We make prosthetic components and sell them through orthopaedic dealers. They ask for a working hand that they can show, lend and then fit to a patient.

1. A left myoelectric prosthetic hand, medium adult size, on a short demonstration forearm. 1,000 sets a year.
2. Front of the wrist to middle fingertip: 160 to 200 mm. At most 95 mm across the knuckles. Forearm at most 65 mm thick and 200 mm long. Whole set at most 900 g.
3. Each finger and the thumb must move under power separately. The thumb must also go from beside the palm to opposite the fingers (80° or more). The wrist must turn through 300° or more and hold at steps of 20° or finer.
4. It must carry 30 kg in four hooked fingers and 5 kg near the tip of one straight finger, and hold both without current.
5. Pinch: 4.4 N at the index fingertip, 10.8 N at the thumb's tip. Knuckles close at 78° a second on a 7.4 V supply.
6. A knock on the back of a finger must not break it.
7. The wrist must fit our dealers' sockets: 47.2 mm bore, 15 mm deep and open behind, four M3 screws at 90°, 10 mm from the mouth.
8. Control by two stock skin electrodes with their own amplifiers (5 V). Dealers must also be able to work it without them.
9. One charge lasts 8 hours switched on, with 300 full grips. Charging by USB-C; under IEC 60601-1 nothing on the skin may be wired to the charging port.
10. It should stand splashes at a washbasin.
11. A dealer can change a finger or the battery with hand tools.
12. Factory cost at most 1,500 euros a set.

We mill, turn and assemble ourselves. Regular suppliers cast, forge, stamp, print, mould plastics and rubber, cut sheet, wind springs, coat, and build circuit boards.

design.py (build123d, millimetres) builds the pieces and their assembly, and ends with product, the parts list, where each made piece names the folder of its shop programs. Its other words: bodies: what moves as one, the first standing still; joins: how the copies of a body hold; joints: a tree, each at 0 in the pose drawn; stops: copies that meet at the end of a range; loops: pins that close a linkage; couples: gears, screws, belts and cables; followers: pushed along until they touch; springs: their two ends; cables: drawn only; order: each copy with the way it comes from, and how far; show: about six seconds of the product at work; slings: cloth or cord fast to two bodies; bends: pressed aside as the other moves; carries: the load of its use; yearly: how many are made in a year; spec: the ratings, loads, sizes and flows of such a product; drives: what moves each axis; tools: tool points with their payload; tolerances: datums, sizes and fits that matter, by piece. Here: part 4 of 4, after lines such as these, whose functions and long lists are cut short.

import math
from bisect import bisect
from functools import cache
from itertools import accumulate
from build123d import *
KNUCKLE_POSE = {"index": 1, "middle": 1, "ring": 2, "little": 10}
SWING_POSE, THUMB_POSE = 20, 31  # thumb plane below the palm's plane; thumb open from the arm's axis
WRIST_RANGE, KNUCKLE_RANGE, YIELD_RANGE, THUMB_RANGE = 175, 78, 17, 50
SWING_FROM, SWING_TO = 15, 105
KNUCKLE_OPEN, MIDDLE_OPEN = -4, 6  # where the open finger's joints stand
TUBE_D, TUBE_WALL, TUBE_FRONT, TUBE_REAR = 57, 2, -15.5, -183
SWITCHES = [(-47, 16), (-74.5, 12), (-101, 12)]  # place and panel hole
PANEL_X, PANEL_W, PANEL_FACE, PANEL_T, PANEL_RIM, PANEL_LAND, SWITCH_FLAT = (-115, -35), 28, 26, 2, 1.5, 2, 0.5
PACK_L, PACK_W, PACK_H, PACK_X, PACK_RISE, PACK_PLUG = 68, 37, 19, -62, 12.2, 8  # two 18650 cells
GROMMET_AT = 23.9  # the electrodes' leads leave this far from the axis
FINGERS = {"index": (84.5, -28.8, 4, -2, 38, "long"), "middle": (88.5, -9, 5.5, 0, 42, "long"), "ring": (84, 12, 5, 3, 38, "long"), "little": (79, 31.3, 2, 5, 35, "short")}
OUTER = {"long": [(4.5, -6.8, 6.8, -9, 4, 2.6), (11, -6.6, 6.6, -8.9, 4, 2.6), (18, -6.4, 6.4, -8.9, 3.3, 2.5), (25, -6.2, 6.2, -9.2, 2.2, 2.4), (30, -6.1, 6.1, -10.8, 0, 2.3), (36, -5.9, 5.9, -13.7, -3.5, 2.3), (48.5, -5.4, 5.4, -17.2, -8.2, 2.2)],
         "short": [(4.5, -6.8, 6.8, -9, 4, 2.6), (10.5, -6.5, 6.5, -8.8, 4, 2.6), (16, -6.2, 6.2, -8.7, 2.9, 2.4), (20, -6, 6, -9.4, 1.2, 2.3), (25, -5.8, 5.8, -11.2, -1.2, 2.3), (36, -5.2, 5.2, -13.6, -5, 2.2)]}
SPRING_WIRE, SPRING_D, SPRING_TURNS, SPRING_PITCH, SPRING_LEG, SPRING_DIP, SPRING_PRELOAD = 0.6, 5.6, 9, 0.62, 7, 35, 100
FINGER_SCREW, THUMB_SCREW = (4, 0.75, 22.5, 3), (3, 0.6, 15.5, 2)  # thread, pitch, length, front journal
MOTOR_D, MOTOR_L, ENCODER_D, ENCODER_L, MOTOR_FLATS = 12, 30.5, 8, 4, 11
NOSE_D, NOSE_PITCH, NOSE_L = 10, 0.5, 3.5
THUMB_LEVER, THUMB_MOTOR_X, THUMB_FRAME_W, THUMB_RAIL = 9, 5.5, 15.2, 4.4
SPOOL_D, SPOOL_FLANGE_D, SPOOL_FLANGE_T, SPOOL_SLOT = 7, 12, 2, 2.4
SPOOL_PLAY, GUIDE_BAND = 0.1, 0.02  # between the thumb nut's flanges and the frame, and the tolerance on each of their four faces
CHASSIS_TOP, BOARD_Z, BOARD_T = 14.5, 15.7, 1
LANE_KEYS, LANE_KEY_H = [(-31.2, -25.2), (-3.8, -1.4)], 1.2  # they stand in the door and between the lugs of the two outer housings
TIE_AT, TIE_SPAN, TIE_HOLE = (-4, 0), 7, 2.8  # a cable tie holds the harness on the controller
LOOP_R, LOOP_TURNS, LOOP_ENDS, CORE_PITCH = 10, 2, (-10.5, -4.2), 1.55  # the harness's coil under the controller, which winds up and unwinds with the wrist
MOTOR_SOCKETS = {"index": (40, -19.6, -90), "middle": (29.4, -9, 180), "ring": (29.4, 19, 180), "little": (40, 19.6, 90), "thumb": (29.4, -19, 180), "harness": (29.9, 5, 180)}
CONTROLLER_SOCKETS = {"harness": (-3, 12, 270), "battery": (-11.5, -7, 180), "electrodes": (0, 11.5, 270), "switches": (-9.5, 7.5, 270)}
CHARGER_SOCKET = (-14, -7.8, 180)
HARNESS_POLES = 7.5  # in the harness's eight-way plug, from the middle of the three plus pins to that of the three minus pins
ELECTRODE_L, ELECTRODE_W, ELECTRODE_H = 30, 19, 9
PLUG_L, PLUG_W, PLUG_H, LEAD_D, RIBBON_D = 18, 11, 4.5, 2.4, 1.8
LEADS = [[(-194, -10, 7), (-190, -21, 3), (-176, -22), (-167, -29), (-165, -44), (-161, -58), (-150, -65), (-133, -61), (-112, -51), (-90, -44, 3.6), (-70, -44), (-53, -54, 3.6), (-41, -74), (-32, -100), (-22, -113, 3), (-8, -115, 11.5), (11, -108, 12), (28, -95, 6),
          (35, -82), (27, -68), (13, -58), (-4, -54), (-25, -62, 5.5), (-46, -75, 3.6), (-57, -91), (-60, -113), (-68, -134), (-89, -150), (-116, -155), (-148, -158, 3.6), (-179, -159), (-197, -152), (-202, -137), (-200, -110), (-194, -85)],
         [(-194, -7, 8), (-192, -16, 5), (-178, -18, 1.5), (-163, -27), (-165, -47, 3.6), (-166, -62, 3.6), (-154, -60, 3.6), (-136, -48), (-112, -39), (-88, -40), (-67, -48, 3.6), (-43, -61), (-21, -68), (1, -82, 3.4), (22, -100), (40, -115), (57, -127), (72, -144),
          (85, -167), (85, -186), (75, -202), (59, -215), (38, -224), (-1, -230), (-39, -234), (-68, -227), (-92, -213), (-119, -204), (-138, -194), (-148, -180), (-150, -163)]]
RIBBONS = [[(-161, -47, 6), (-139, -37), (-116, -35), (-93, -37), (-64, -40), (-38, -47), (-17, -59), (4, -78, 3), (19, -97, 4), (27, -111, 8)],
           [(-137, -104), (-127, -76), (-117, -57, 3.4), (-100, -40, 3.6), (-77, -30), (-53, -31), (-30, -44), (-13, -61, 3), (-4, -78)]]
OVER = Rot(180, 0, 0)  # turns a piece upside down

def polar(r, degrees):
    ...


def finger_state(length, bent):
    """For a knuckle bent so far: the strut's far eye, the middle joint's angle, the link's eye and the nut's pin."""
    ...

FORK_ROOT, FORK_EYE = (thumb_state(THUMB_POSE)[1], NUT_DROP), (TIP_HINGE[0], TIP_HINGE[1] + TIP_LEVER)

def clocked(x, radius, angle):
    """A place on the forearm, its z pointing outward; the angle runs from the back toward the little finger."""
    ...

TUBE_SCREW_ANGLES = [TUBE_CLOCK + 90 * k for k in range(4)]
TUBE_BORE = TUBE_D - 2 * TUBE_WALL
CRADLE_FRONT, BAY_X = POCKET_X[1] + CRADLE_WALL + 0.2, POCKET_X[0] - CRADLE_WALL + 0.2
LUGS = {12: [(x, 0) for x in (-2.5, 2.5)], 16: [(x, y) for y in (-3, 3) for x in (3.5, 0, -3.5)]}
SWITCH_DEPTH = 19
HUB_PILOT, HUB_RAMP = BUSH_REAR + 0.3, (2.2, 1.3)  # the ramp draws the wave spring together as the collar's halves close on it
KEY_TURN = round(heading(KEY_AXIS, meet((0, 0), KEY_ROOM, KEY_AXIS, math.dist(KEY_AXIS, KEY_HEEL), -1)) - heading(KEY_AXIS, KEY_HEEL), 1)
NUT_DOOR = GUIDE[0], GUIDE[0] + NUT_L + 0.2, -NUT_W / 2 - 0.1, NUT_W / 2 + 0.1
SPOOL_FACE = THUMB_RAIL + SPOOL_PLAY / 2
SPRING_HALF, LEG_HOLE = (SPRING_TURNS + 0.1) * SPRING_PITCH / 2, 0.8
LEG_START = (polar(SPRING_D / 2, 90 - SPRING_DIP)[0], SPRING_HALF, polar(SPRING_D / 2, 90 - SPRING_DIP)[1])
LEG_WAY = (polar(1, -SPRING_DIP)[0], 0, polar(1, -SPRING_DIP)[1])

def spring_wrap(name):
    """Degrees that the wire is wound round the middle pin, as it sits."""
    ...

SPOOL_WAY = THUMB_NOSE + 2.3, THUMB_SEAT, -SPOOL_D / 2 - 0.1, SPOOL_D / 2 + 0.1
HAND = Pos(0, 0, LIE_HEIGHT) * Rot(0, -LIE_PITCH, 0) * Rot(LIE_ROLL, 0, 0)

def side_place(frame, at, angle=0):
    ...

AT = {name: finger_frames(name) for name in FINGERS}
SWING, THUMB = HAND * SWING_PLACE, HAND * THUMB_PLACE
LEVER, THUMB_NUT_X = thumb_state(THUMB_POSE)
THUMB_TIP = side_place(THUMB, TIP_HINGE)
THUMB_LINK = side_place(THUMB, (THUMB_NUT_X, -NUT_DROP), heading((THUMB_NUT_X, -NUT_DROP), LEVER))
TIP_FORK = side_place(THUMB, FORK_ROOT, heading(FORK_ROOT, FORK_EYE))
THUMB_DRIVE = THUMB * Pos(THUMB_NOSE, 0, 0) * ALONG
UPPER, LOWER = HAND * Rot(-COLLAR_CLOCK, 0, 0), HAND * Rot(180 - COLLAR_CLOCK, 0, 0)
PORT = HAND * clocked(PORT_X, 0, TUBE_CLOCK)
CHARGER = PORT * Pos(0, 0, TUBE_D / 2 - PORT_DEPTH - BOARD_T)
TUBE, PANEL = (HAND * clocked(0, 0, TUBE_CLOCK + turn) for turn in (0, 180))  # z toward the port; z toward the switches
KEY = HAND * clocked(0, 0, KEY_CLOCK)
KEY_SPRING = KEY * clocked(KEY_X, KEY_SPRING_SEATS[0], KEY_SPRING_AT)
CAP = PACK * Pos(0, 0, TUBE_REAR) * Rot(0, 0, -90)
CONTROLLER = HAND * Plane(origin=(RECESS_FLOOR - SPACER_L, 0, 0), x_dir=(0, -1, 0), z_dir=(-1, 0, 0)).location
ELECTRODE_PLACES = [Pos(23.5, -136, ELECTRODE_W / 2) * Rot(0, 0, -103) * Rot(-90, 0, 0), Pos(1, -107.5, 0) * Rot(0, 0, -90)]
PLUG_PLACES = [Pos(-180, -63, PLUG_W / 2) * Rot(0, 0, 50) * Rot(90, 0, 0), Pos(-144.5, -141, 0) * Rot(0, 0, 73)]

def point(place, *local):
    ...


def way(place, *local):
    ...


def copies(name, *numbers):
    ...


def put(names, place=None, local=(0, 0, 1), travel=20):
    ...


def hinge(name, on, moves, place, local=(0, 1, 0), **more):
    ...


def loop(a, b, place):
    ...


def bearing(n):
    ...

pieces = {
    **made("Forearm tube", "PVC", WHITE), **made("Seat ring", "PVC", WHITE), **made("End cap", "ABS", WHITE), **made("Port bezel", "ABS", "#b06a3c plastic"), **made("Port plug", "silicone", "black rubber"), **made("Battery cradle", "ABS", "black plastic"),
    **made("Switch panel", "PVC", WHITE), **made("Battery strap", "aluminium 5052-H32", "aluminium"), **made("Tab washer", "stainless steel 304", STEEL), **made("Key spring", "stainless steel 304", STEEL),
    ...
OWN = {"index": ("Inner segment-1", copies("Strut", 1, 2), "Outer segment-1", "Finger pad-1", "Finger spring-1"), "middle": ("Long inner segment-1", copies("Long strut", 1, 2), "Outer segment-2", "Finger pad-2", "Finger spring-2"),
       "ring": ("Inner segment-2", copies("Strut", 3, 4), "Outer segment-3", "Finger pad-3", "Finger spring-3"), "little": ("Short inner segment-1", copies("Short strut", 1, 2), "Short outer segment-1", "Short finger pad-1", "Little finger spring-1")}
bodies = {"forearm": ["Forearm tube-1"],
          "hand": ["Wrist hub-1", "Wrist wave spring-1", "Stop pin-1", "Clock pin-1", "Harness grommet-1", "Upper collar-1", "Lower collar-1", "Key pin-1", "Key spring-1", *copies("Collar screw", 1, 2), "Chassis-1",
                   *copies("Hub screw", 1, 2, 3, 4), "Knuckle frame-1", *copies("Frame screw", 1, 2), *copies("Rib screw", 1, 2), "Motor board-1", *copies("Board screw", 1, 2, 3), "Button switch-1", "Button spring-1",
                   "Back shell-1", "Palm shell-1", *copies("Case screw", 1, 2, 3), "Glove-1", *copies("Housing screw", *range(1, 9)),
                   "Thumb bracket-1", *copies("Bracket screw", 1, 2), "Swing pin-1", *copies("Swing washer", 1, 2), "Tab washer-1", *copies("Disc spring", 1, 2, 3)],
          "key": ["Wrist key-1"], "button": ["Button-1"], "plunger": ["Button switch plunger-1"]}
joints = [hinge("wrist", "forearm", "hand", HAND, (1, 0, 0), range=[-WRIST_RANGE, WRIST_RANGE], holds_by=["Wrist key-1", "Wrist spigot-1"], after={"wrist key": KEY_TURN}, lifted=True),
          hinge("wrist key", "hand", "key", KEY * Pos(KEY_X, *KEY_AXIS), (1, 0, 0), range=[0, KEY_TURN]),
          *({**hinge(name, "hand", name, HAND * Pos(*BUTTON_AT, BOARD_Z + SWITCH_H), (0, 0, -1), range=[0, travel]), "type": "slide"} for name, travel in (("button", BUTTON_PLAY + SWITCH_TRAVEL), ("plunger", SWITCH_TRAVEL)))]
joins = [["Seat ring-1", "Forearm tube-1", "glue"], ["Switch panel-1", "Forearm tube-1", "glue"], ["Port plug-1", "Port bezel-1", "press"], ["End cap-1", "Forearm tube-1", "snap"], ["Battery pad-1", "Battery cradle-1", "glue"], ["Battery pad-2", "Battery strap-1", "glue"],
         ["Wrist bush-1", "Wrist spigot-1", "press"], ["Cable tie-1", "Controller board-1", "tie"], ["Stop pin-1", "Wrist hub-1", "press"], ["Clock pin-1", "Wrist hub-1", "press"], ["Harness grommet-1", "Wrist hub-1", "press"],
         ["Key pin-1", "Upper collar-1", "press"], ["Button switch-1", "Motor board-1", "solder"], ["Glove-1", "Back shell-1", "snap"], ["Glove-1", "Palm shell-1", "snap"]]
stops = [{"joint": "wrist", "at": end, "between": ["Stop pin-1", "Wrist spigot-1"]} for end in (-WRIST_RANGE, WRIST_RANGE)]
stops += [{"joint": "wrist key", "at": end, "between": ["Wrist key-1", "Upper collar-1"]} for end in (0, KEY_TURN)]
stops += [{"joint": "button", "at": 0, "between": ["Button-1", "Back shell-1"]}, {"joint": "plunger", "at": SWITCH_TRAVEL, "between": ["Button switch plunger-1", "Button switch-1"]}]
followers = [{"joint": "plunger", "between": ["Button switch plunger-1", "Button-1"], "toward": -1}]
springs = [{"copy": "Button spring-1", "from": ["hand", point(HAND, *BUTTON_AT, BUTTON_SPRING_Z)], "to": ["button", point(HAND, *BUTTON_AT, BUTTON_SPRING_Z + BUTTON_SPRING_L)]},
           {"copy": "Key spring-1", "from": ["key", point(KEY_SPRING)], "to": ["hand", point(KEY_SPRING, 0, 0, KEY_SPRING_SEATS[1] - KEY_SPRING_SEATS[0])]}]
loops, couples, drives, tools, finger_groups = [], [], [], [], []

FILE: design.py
for n, (name, at) in enumerate(AT.items(), 1):
    segment, struts, tip, pad_name, spring_name = OWN[name]
    root, knuckle = at["root"], [KNUCKLE_OPEN - KNUCKLE_POSE[name], KNUCKLE_OPEN + KNUCKLE_RANGE - KNUCKLE_POSE[name]]
    bodies["hand"] += [f"Drive housing-{n}", f"Finger gearmotor-{n}", f"Anchor pin-{n}", f"Bearing housing washer-{n}", f"Screw washer-{n}"]
    bodies |= {f"{name} rocker": [f"Rocker-{n}", f"Link pin-{n}", f"Drive pin-{n}"], f"{name} inner": [segment, f"Knuckle pin-{n}", f"Middle pin-{n}"], f"{name} outer": [tip, pad_name, spring_name, f"Spring sleeve-{n}"],
               f"{name} strut": [*struts, f"Strut pin-{n}"], f"{name} nut": [f"Drive nut-{n}", f"Nut pin-{n}"], f"{name} link": [f"Drive link-{n}"],
               f"{name} screw": [f"Lead screw-{n}", f"Finger gearmotor shaft-{n}", f"Bearing shaft washer-{n}"]}
    joints += [hinge(name, "hand", f"{name} rocker", root, range=knuckle),
               hinge(f"{name} yield", f"{name} rocker", f"{name} inner", root, range=[0, YIELD_RANGE]),
               hinge(f"{name} middle joint", f"{name} inner", f"{name} outer", at["outer"]),
               hinge(f"{name} strut", "hand", f"{name} strut", at["strut"]),
               {**hinge(f"{name} nut", "hand", f"{name} nut", at["nut"], (1, 0, 0)), "type": "slide"},
               hinge(f"{name} link", f"{name} nut", f"{name} link", at["link"]),
               hinge(f"{name} screw", "hand", f"{name} screw", at["drive"], (0, 0, 1))]
    loops += [loop(f"{name} strut", f"{name} outer", at["eye"]), loop(f"{name} link", f"{name} rocker", at["link eye"])]
    couples.append({"follows": f"{name} screw", "drive": f"{name} nut", "ratio": -360 / FINGER_SCREW[1], "between": [f"Lead screw-{n}", f"Drive nut-{n}"]})
    followers.append({"joint": f"{name} yield", "between": [segment, f"Drive pin-{n}"], "toward": -1})
    stops += [{"joint": f"{name} yield", "at": end, "between": [segment, f"Drive pin-{n}"]} for end in (0, YIELD_RANGE)]
    joins += [[f"Anchor pin-{n}", f"Drive housing-{n}", "press"], [f"Nut pin-{n}", f"Drive nut-{n}", "press"], [f"Link pin-{n}", f"Rocker-{n}", "press"], [f"Drive pin-{n}", f"Rocker-{n}", "press"],
              [f"Knuckle pin-{n}", segment, "press"], [f"Middle pin-{n}", segment, "press"], *([f"Strut pin-{n}", strut_name, "press"] for strut_name in struts), [pad_name, tip, "overmould"]]
    springs.append({"copy": spring_name, "from": [f"{name} inner", point(at["outer"] * Rot(0, 360 * SPRING_TURNS + SPRING_DIP - spring_wrap(name), 0), -SPRING_LEG, -SPRING_HALF, SPRING_D / 2)],
                    "to": [f"{name} outer", point(at["outer"], *(Vector(LEG_START) + Vector(LEG_WAY) * SPRING_LEG))]})
    # Rated for the second that a grip takes, after which the screw holds without current: 0.9 A gives 1.85 mN m; x 28 x 0.8 through an M4 x 0.75 screw at a friction of 0.15 (28%) that is 97 N.
    # The nut's guide leaves 75 N, on a lever of 8.5 mm. Fully open, the index motor gets 1.0 A. The bridge limits the motor to 1.15 A and 2.4 mN m. The speed is that of a free finger.
    drives.append({"joint": name, "by": [f"Finger gearmotor-{n}", f"Finger gearmotor shaft-{n}"], "rated": 0.64, "peak": 0.83, "speed": 78})
    end = OUTER[FINGERS[name][5]][-1]
    tools.append({"on": pad_name, "at": point(at["outer"], end[0] - 6, 0, end[3] + 1.5), "payload_kg": 0.45})
    finger_groups.append({"group": name, "steps": [
        put(f"Drive housing-{n}"), put(bearing(n), root, (-1, 0, 0), 35),
        {"put": [f"Drive nut-{n}"], "path": [way(root, sum(NUT_DOOR[:2]) / 2 - finger_state(FINGERS[name][4], KNUCKLE_POSE[name])[3][0], 0, 0), way(root, 0, 0, 20)]},
        put(f"Lead screw-{n}", root, (-1, 0, 0), 35), put(f"Screw washer-{n}", root, (-1, 0, 0), 10), put([f"Finger gearmotor-{n}", f"Finger gearmotor shaft-{n}"], root, (-1, 0, 0), 10),
        put(f"Drive link-{n}", root, (0, 0, -1), 8), put(f"Nut pin-{n}", root, (0, 1, 0), 10),
        put(f"Rocker-{n}", root, (1, 0, 0), 15), put(f"Link pin-{n}", root, (0, 1, 0), 10), put(struts, root, (1, 0, 0), 15), put(f"Anchor pin-{n}", root, (0, 1, 0), 15),
        put(segment, at["inner"], (0.98, 0, -0.2), 55), put(f"Knuckle pin-{n}", root, (0, 1, 0), 18), put(f"Drive pin-{n}", root, (0, 1, 0), 18),
        {"group": f"{name} tip", "steps": [put(tip), put(pad_name, at["outer"], (0, 0, -1), 15), {"group": f"{name} spring", "steps": [put(spring_name), put(f"Spring sleeve-{n}", root, (0, 1, 0), 8)]},
                                           put(f"@{name} spring", at["outer"], tuple(-v for v in LEG_WAY), 14)]}, put(f"@{name} tip", at["inner"], (1, 0, 0), 18),
        put(f"Middle pin-{n}", root, (0, 1, 0), 18), put(f"Strut pin-{n}", root, (0, 1, 0), 14)]})

bodies |= {"thumb base": ["Thumb base-1", "Anchor pin-5"],
           "thumb": ["Thumb frame-1", "Knuckle pin-5", "Thumb gearmotor-1", "Bearing housing washer-5", "Thumb screw washer-1", "Tip pin-1", "Thumb cover-1", "Palm side thumb cover-1", *copies("Cover screw", 1, 2)],
           "thumb screw": ["Thumb lead screw-1", "Thumb gearmotor shaft-1", "Bearing shaft washer-5"], "thumb nut": ["Thumb nut-1", *copies("Thumb nut pin", 1, 2)],
           "thumb link": ["Thumb link-1"], "tip fork": ["Tip fork-1", "Tip pin-2"], "thumb tip": ["Thumb tip-1", "Thumb pad-1"]}
joints += [hinge("thumb swing", "hand", "thumb base", SWING, (1, 0, 0), range=[SWING_FROM - SWING_POSE, SWING_TO - SWING_POSE], holds_by=["Swing washer-2", "Thumb base-1"], lifted=True),
           hinge("thumb", "thumb base", "thumb", THUMB, range=[THUMB_POSE - THUMB_RANGE, THUMB_POSE]),
           hinge("thumb tip", "thumb", "thumb tip", THUMB_TIP),
           {**hinge("thumb nut", "thumb", "thumb nut", THUMB * Pos(THUMB_NUT_X, 0, 0), (1, 0, 0)), "type": "slide"},
           hinge("thumb link", "thumb nut", "thumb link", THUMB_LINK), hinge("tip fork", "thumb nut", "tip fork", TIP_FORK), hinge("thumb screw", "thumb", "thumb screw", THUMB_DRIVE, (0, 0, 1))]
loops += [loop("thumb link", "thumb base", side_place(THUMB, LEVER)), loop("tip fork", "thumb tip", side_place(THUMB, FORK_EYE))]
couples.append({"follows": "thumb screw", "drive": "thumb nut", "ratio": -360 / THUMB_SCREW[1], "between": ["Thumb lead screw-1", "Thumb nut-1"]})
stops += [{"joint": "thumb swing", "at": end - SWING_POSE, "between": ["Thumb base-1", "Thumb bracket-1"]} for end in (SWING_FROM, SWING_TO)]
joins += [["Anchor pin-5", "Thumb base-1", "press"], ["Knuckle pin-5", "Thumb frame-1", "press"], ["Tip pin-1", "Thumb frame-1", "press"], ["Tip pin-2", "Tip fork-1", "press"],
          ["Thumb nut pin-1", "Thumb nut-1", "press"], ["Thumb nut pin-2", "Thumb nut-1", "press"], ["Thumb pad-1", "Thumb tip-1", "overmould"]]
# 1.88 mN m x 37 x 0.8 through an M3 x 0.6 screw (29%) gives 171 N; the nut's guide leaves 147 N, on a lever of 8.5 mm. At the current limit the bearing takes 220 N, and of 5 kg on the pad 570 N.
drives.append({"joint": "thumb", "by": ["Thumb gearmotor-1", "Thumb gearmotor shaft-1"], "rated": 1.25, "peak": 1.6, "speed": 50})
tools.append({"on": "Thumb pad-1", "at": point(THUMB_TIP, 20, 0, -1.5), "payload_kg": 1.1})

order = [
    put("Chassis-1"), {"group": "hub", "steps": [put("Wrist hub-1"), put(["Clock pin-1", "Stop pin-1", "Harness grommet-1"], HAND, (-1, 0, 0), 12)]}, put("@hub", HAND, (-1, 0, 0)), put(copies("Hub screw", 1, 2, 3, 4), HAND, (1, 0, 0), 90),
    put("Knuckle frame-1", HAND, (1, 0, 0), 45), put([*copies("Frame screw", 1, 2), *copies("Rib screw", 1, 2)], HAND, (0, 0, -1), 30),
    *(step for group in finger_groups for root in [AT[group["group"]]["root"]] for step in (group, {"put": ["@" + group["group"]], "path": [way(root, 0, 0, -LANE_KEY_H - 0.1), way(root, 85, 0, 0)]})),
    put(copies("Housing screw", *range(1, 9)), HAND),
    {"group": "thumb", "steps": [
        put("Thumb frame-1"), put("Thumb screw washer-1", THUMB), {**put("Thumb nut-1", THUMB), "turn": {"at": point(THUMB, THUMB_NUT_X, 0, 0), "axis": way(THUMB, 0, 0, 1), "angle": 90}},
        put("Thumb lead screw-1", THUMB, (-1, 0, 0), 70), put(bearing(5), THUMB, (-1, 0, 0), 50),
        put(["Thumb gearmotor-1", "Thumb gearmotor shaft-1"], THUMB, (-1, 0, 0), 50), put("Thumb link-1", THUMB, (0, 0, -1)), put("Thumb nut pin-1", THUMB, (0, 1, 0)), put("Tip fork-1", THUMB), put("Thumb nut pin-2", THUMB, (0, 1, 0)),
        {"group": "thumb tip", "steps": [put("Thumb tip-1"), put("Thumb pad-1", THUMB, (0, 0, -1))]}, put("@thumb tip", THUMB, (1, 0, 0)), put(copies("Tip pin", 1, 2), THUMB, (0, 1, 0)),
        put("Thumb base-1", THUMB, (-1, 0, 0)), put(["Knuckle pin-5", "Anchor pin-5"], THUMB, (0, 1, 0)),
        put("Thumb cover-1", THUMB, (0, 1, 0)), put("Palm side thumb cover-1", THUMB, (0, -1, 0)), put("Cover screw-1", THUMB, (0, 1, 0)), put("Cover screw-2", THUMB, (0, -1, 0)),
        put("Thumb bracket-1", HAND), *(put(name, HAND, (0, 0, -1)) for name in (*copies("Swing washer", 1, 2), "Tab washer-1", *copies("Disc spring", 1, 2, 3))), put("Swing pin-1", HAND, (1, 0, 0), 20)]},
    put("@thumb", HAND, (0, 0, -1), 40), put(copies("Bracket screw", 1, 2), HAND, travel=25),
    {"group": "motor board", "steps": [put("Motor board-1"), put(["Button switch-1", "Button switch plunger-1"], HAND)]}, put("@motor board", HAND), put(copies("Board screw", 1, 2, 3), HAND),
    put("Button spring-1", HAND), put("Button-1", HAND), put("Back shell-1", HAND, travel=30), {"put": ["Palm shell-1"], "path": [way(HAND, 0, 0, -16), way(HAND, 0, 30, -30)]}, put(copies("Case screw", 1, 2, 3), HAND, (0, 0, -1), 45),
    put("Glove-1", HAND, (0, 0, -1), 70),  # it is stretched on and buttoned, and unbuttoned and rolled back to reach the screws
    put("Wrist wave spring-1", HAND, (-1, 0, 0)), put("Friction washer-1", HAND, (-1, 0, 0)), put("Thrust washer-2", HAND, (-1, 0, 0)),
    {"group": "spigot", "steps": [put("Wrist spigot-1"), put("Wrist bush-1", HAND, (1, 0, 0)), {"put": ["Thrust washer-1"], "in_place": "opened"}]}, put("@spigot", HAND, (-1, 0, 0)),
    {"group": "upper collar", "steps": [put("Upper collar-1"), put("Key spring-1", KEY_SPRING, (0, 0, -1)), {"put": ["Wrist key-1"], "path": [way(KEY, 0, 0, -5), way(UPPER, 0, 0, -25)]}, put("Key pin-1", HAND, (-1, 0, 0))]},
    put("Lower collar-1", LOWER, travel=35), put("@upper collar", UPPER, travel=35), put(copies("Collar screw", 1, 2), UPPER),  # the key is held pressed while its half goes on
    # The harness, which hangs out of the wrist, is plugged and tied to the controller before that is screwed down.
    put(copies("Spacer", 1, 2, 3), HAND, (-1, 0, 0)), {"group": "controller", "steps": [put("Controller board-1"), {"put": ["Cable tie-1"], "in_place": "tied"}]}, put("@controller", HAND, (-1, 0, 0)),
    put(copies("Controller screw", 1, 2, 3), HAND, (-1, 0, 0), 25),
    {"group": "tube", "steps": [
        put("Forearm tube-1"), put("Seat ring-1", HAND, (1, 0, 0)),
        {"group": "panel", "steps": [put("Switch panel-1"), put(["Power switch-1", *copies("Grip switch", 1, 2)], PANEL, travel=25), put(["Power switch nut-1", *copies("Grip switch nut", 1, 2)], PANEL, (0, 0, -1))]},
        put("@panel", PANEL, travel=30),
        {"group": "sled", "steps": [
            put("Battery cradle-1"), put("Battery pad-1", TUBE, (0, 0, -1), 25), put("Battery pack-1", TUBE, (0, 0, -1), 40),
            {"group": "strap", "steps": [put("Battery strap-1"), put("Battery pad-2", TUBE)]}, put("@strap", TUBE, (0, 0, -1)), put(copies("Battery screw", 1, 2), TUBE, (0, 0, -1)),
            {"group": "port", "steps": [put("Port bezel-1"), put("Charger board-1", PORT, (0, 0, -1)), put(copies("Charger screw", 1, 2), PORT, (0, 0, -1))]}, put("@port", PORT, (0, 0, -1))]},
        {**put("@sled", HAND, (-1, 0, 0), 135), "turn": {"at": point(TUBE, CRADLE_FRONT, 0, TUBE_BORE / 2), "axis": way(TUBE, 0, -1, 0), "angle": 1.8}}, put(copies("Port screw", 1, 2), PORT), put("Port plug-1", PORT),
        {"group": "cap", "steps": [put("End cap-1"), put("Grommet-1", CAP, (1, 0, 0), 12)]}, put("@cap", HAND, (-1, 0, 0))]},
    put("@tube", HAND, (-1, 0, 0), 35), *(put(f"Tube screw-{k}", HAND * clocked(0, 0, a)) for k, a in enumerate(TUBE_SCREW_ANGLES, 1)),
    *(put([f"Electrode-{k}", f"Reference contact-{k}", *copies("Signal contact", 2 * k - 1, 2 * k)], Location()) for k in (1, 2)), put(copies("Electrode plug", 1, 2), Location())]


def cable(d, finish, *runs):
    """Runs are (body, frame, points in that frame)."""
    spots = [(name, Vector(*point(place, *p))) for name, place, points in runs for p in points]
    ways = [((b[1] - here[1]).normalized() if b is not here else Vector()) + ((here[1] - a[1]).normalized() if a is not here else Vector()) for a, here, b in zip(spots[:1] + spots, spots, spots[1:] + spots[-1:])]
    return {"d": d, "finish": finish, "through": [[name, list(spot), list(along.normalized())] for (name, spot), along in zip(spots, ways)]}


def socket(board, at):
    return board * Pos(at[0], at[1], BOARD_T) * Rot(0, 0, at[2])


def lying(points, d):
    return "forearm", Location(), [(*p, d / 2)[:3] for p in points]


ON_CONTROLLER = {name: socket(CONTROLLER, at) for name, at in CONTROLLER_SOCKETS.items()}
ON_CONTROLLER["harness"] *= Pos(0, 0, -BOARD_T) * OVER
ON_BOARD = {name: socket(HAND * Pos(0, 0, BOARD_Z), at) for name, at in MOTOR_SOCKETS.items()}
ON_CHARGER = socket(CHARGER, CHARGER_SOCKET)
RED, BLACK, GREY = "red rubber", "black rubber", "#6f716f rubber"
PACK_OUT, LUG_Z, ENCODER_AT = PACK_X + PACK_PLUG, SWITCH_DEPTH - PANEL_FACE, -NOSE_L - MOTOR_L + ENCODER_L / 2
TO_CHARGER, TO_PACK, TO_HAND = (SWITCHES[0][0] + x for x, y in LUGS[16][:3])
# where each motor's ribbon leaves its encoder, and its way to the board
MOTOR_WAYS = {"index": ((-1, 0), [(19.5, -26.5, 13), (22.5, -26.3, 17), (29, -27, 18), (36, -28, 18.2)]), "middle": ((-1, 0), [(21.2, -8.3, 10.6), (18.8, -7.5, 14), (20.5, -8.5, 17.6)]),
              "ring": ((0, -1), [(18.8, 1.9, 8.5), (19.3, 2.2, 14), (20.5, 7.5, 16.3), (21, 15.5, 17.5)]), "little": ((-1, 0), [(14.6, 25, 11), (18, 25, 15.8), (28, 27, 18), (36, 28, 18.2)])}


def harness(k):
    """One of the wrist's three leads: from the controller's socket through its tie, round the coil and through the grommet to the motor board."""
    pad, aside, (far, near), steps = HARNESS_POLES / 2 * k, CORE_PITCH * k, LOOP_ENDS, 9 * LOOP_TURNS
    u, y = TIE_AT[0] - aside, -0.8 * k
    coil = [(*polar(LOOP_R + aside, (70 + 360 * LOOP_TURNS) * n / steps - 70), near + (far - near) * n / steps) for n in range(steps + 1)]
    inward = [(LOOP_R / 2 + x, v, w) for angle, w, close in ((55, far, 1), (110, far - 0.3, 1), (155, far - 2.2, 0.8)) for x, v in [polar(LOOP_R / 2 + aside * close, angle)]]
    twist = [(HUB_PILOT - 1 + 3 * n, *polar(0.9, 270 - 90 * n + 120 * k)) for n in range(3)]
    return [("forearm", ON_CONTROLLER["harness"], [(3, pad, 1), (4.5, pad, 1)]), ("forearm", CONTROLLER, [(u, 1.5, -0.8), (u, -1.5, -0.8), (u + 1.6 + 0.3 * k, -6.6 - 0.8 * k, -2.4), *coil, *inward]),
            ("hand", HAND, [*twist, (8, 2 * y - 2, 0), (14, 2 * y - 2, 6), (15.5, 2 * y - 1.5, 13), (19.5 + k, 2 + 2.2 * y, 19.3)]), ("hand", ON_BOARD["harness"], [(5.5, pad, 1.3), (3, pad, 1.1)])]


# Rails: the pack gives 6.5 to 8.4 V through its own protection, both poles of the power switch and the controller's 6.3 A fuse, along the wrist harness to the motor board: 5.8 A at most.
# The harness has three AWG 24 cores and three pins of its eight-way plugs for each pole, so that a pin carries under 2 A. Its plug passes the hub's bore edgewise.
# The controller makes 3.3 V (50 mA) for its radio module and 5 V (10 mA) for the electrodes; the motor board makes 3.3 V (60 mA) for its processor and the encoders, and grounds the chassis.
# Each motor has an H-bridge that no state of its two lines can short, and comparators on its shunt that chop the current at 1.15 A whatever the processor does. A resettable fuse (0.5 A hold) in its lead
# ends a stall that the processor fails to end. A six-way ribbon on 2 A plugs carries the motor and its encoder. The screws hold without a brake.
# The two electrodes and the two grip switches go to inputs of the controller; the oval button and the buzzer sit on the motor board. The power switch cuts all drives.
# The USB-C port (5 V 2 A, from the medical adaptor that goes with the hand) feeds an IP2326, which charges the pack at 1 A through a 2 A fuse and reads its floating thermistor.
# The power switch changes both poles of the pack over, to the hand or to the charger, so that no wire joins the port to the electrodes or the fingers in either position.
# Every lead to the controller has a loop that lets the tube be drawn 60 mm off the wrist
# Each grip switch's lead, the thermistor's and the harness's signal lead have two cores, and each electrode's and each pole of the harness three; each is drawn as one cable
cables = [
    *(cable(1.6, finish, ("forearm", TUBE, [(PACK_OUT, 3 * side, PACK_RISE), (TO_PACK - 2, 3 * side, PACK_RISE - 2), (TO_PACK, 3 * side, 4), (TO_PACK, 3 * side, LUG_Z)])) for side, finish in ((-1, RED), (1, BLACK))),
    *(cable(1.6, finish, ("forearm", TUBE, [(TO_HAND, 3 * side, LUG_Z), (TO_HAND - 4, 3 * side, -3.2), (-62, 3 * side, -3), (-77, 3 * side, -3), (-83.8 + 1.8 * side, 6.8 + side, -3), (-77, 13.7 - side, -3.5), (-60, 13.3 - 0.8 * side, -3.5 + 1.5 * side)]),
            ("forearm", ON_CONTROLLER["battery"], [(0, -2.5 * side, 19), (0, -2.5 * side, 10)])) for side, finish in ((-1, RED), (1, BLACK))),
    *(cable(1.1, finish, ("forearm", ON_CHARGER, [(3, pad, 1), (7.5, pad, -0.3), (9, pad, -3.5), (7.5, pad, -6.7), (2, pad, -9.5), (-12, pad, -15)]), ("forearm", TUBE, [(-135, y, -3), (-110, y, -4), (-62, y, -4), *end]))
      for pad, y, finish, end in ((-2.25, -7.5, RED, [(-51, -7.5, -2), (-45, -6, -1.5), (TO_CHARGER, -3.5, -4), (TO_CHARGER, -3, LUG_Z)]),
                                  (-0.75, -9, BLACK, [(-50, -9, -1), (-43.5, -6, 1), (TO_CHARGER + 1, 0, 0), (TO_CHARGER, 3, LUG_Z)]),
                                  (1.5, -10.5, GREY, [(-53, -10.5, 0), (-48.5, -8.5, 7), (-50, -6, 11.5), (PACK_OUT, -5.5, PACK_RISE)]))),
    *(cable(1.1, GREY, ("forearm", TUBE, [(x, 0, LUG_Z - 0.5), (x - 2, 5, -7.5), (x - 8, 8, -7.5), (x - 24, 8.5, -7.5), (x - 31, 8.5, -8), (x - 34, 9 + k, -12), (x - 31, 10 + 1.5 * k, -16), (x - 24, 10 + 1.5 * k, -16.5), (-68, 10 + 1.5 * k, -14),
                                          (-55, 7 + 1.5 * k, -2), (-46, 6.5 + 1.5 * k, 8)]), ("forearm", ON_CONTROLLER["switches"], [(0, 0.7 - 1.4 * k, 8), (0, 0.7 - 1.4 * k, 4)])) for k, (x, hole) in enumerate(SWITCHES[1:])),
    *(cable(LEAD_D, BLACK, ("forearm", ON_CONTROLLER["electrodes"], [(0, 1.3 - 2.6 * k, 4), (0, 1.3 - 2.6 * k, 7)]),
            ("forearm", TUBE, [(-46, -11 + 2.6 * k, 8.5 + 1.5 * k), (-52, -16.6 + 2.6 * k, 0), (-62, -16.3 + 2.6 * k, -5.5), (-120, -16.3 + 2.6 * k, -6),
                               *((-150 + polar(15.6 - 2.6 * k, -a)[0], polar(15.6 - 2.6 * k, -a)[1], -5 - a / 75) for a in range(90, 451, 45)), *((TUBE_REAR + x, 2.6 * k - 1.3, -GROMMET_AT) for x in (11, 6, -4))]),
            lying(LEADS[k], LEAD_D), ("forearm", PLUG_PLACES[k], [(-PLUG_L / 2, 0, PLUG_H / 2)])) for k in (0, 1)),
    *(cable(RIBBON_D, GREY, ("forearm", PLUG_PLACES[k], [(PLUG_L / 2, 0, PLUG_H / 2)]), lying(RIBBONS[k], RIBBON_D), ("forearm", ELECTRODE_PLACES[k], [(-ELECTRODE_L / 2, 0, 2)])) for k in (0, 1)),
    *(cable(d, finish, *harness(k)) for k, d, finish in ((-1, 1.5, RED), (0, 1.2, GREY), (1, 1.5, BLACK))),
    *(cable(0.9, GREY, ("hand", AT[name]["drive"], [(x * ENCODER_D / 2, y * ENCODER_D / 2, ENCODER_AT)]), ("hand", HAND, points), ("hand", ON_BOARD[name], [(5.5, 0, 1.5), (2.5, 0, 1.5)])) for name, ((x, y), points) in MOTOR_WAYS.items()),
    cable(0.9, GREY, ("thumb", THUMB_DRIVE, [(2.8, -2.8, ENCODER_AT), (8, -5, ENCODER_AT)]), ("thumb base", SWING, [(8.5, -7.5, 9), (7, -7.5, 1), (6.5, -4.5, -6)]), ("hand", HAND, [(21, -9.5, -9), (16, -9, 2), (15, -9, 12.5), (18, -14, 17.8)]),
          ("hand", ON_BOARD["thumb"], [(5.5, 0, 1.5), (2.5, 0, 1.5)]))]


def grip(index, middle, ring, little, thumb, swing=SWING_POSE):
    """Joint values for fingers shut so far from open, and the thumb so far open."""
    return {**{name: KNUCKLE_OPEN + shut - KNUCKLE_POSE[name] for name, shut in zip(FINGERS, (index, middle, ring, little))}, "thumb": THUMB_POSE - thumb, "thumb swing": swing - SWING_POSE}


CARRIED, HANDLE_ARM = 294, 35
ratings = [{"on": "Outer segment-2", "newtons": 49, "way": way(AT["middle"]["outer"], 0, 0, 1), "at": point(AT["middle"]["outer"], 42, 0, -13)},
           {"on": "Thumb tip-1", "newtons": 10.8, "way": way(THUMB_TIP, 0, 0, 1), "at": point(THUMB_TIP, 20, 0, 0)},
           *({"joint": name, "newton_metres": round(CARRIED / 4 * HANDLE_ARM / 1000, 1)} for name in FINGERS)]

product = {
    "name": "Myoelectric bionic hand on its demonstration forearm", "yearly": 1000,
    "pieces": pieces, "bodies": bodies, "joins": joins, "joints": joints, "stops": stops, "loops": loops, "couples": couples, "followers": followers, "springs": springs, "drives": drives, "tools": tools, "cables": cables, "order": order,
    "slings": [["Glove-1", "hand", "thumb"]],  # the silicone skin is fast to the shells and to the thumb's barrel, and its bellows folds between them
    "bends": [["Glove-1", name] for name in ("Thumb base-1", "Thumb link-1")],
    "carries": [{"on": [own[2] for own in OWN.values()], "newtons": CARRIED, "way": way(HAND, 1, 0, 0)}],
    "show": [{"move": move, "seconds": seconds} for move, seconds in (({"wrist key": KEY_TURN}, 0.3), ({"wrist": -150}, 1), ({"wrist key": 0}, 0.2), (grip(0, 0, 0, 0, 45), 0.4), (grip(78, 78, 78, 78, 12), 1), (grip(0, 78, 78, 78, 12), 0.8),
                                                                      (grip(0, 0, 0, 0, 50, swing=88), 1), (grip(41, 45, 70, 70, 24, swing=88), 1), (grip(0, 0, 0, 0, 45), 1))],
    # The frame's two guide faces are finished in one pass, and the nut's two in one chucking; at worst they leave 0.02 mm of play.
    "tolerances": {name: {"features": [{"at": [x, y, side * z], "place": GUIDE_BAND} for side in (-1, 1)]}
                   for name, x, y, z in (("Thumb frame", sum(SPOOL_WAY[:2]) / 2, (SPOOL_D + THUMB_FRAME_W) / 4, THUMB_RAIL), ("Thumb nut", 0, (SPOOL_D + SPOOL_FLANGE_D) / 4, SPOOL_FACE))},
    "spec": {"grams": 750, "volts": 7.4, "loads": ratings},
}
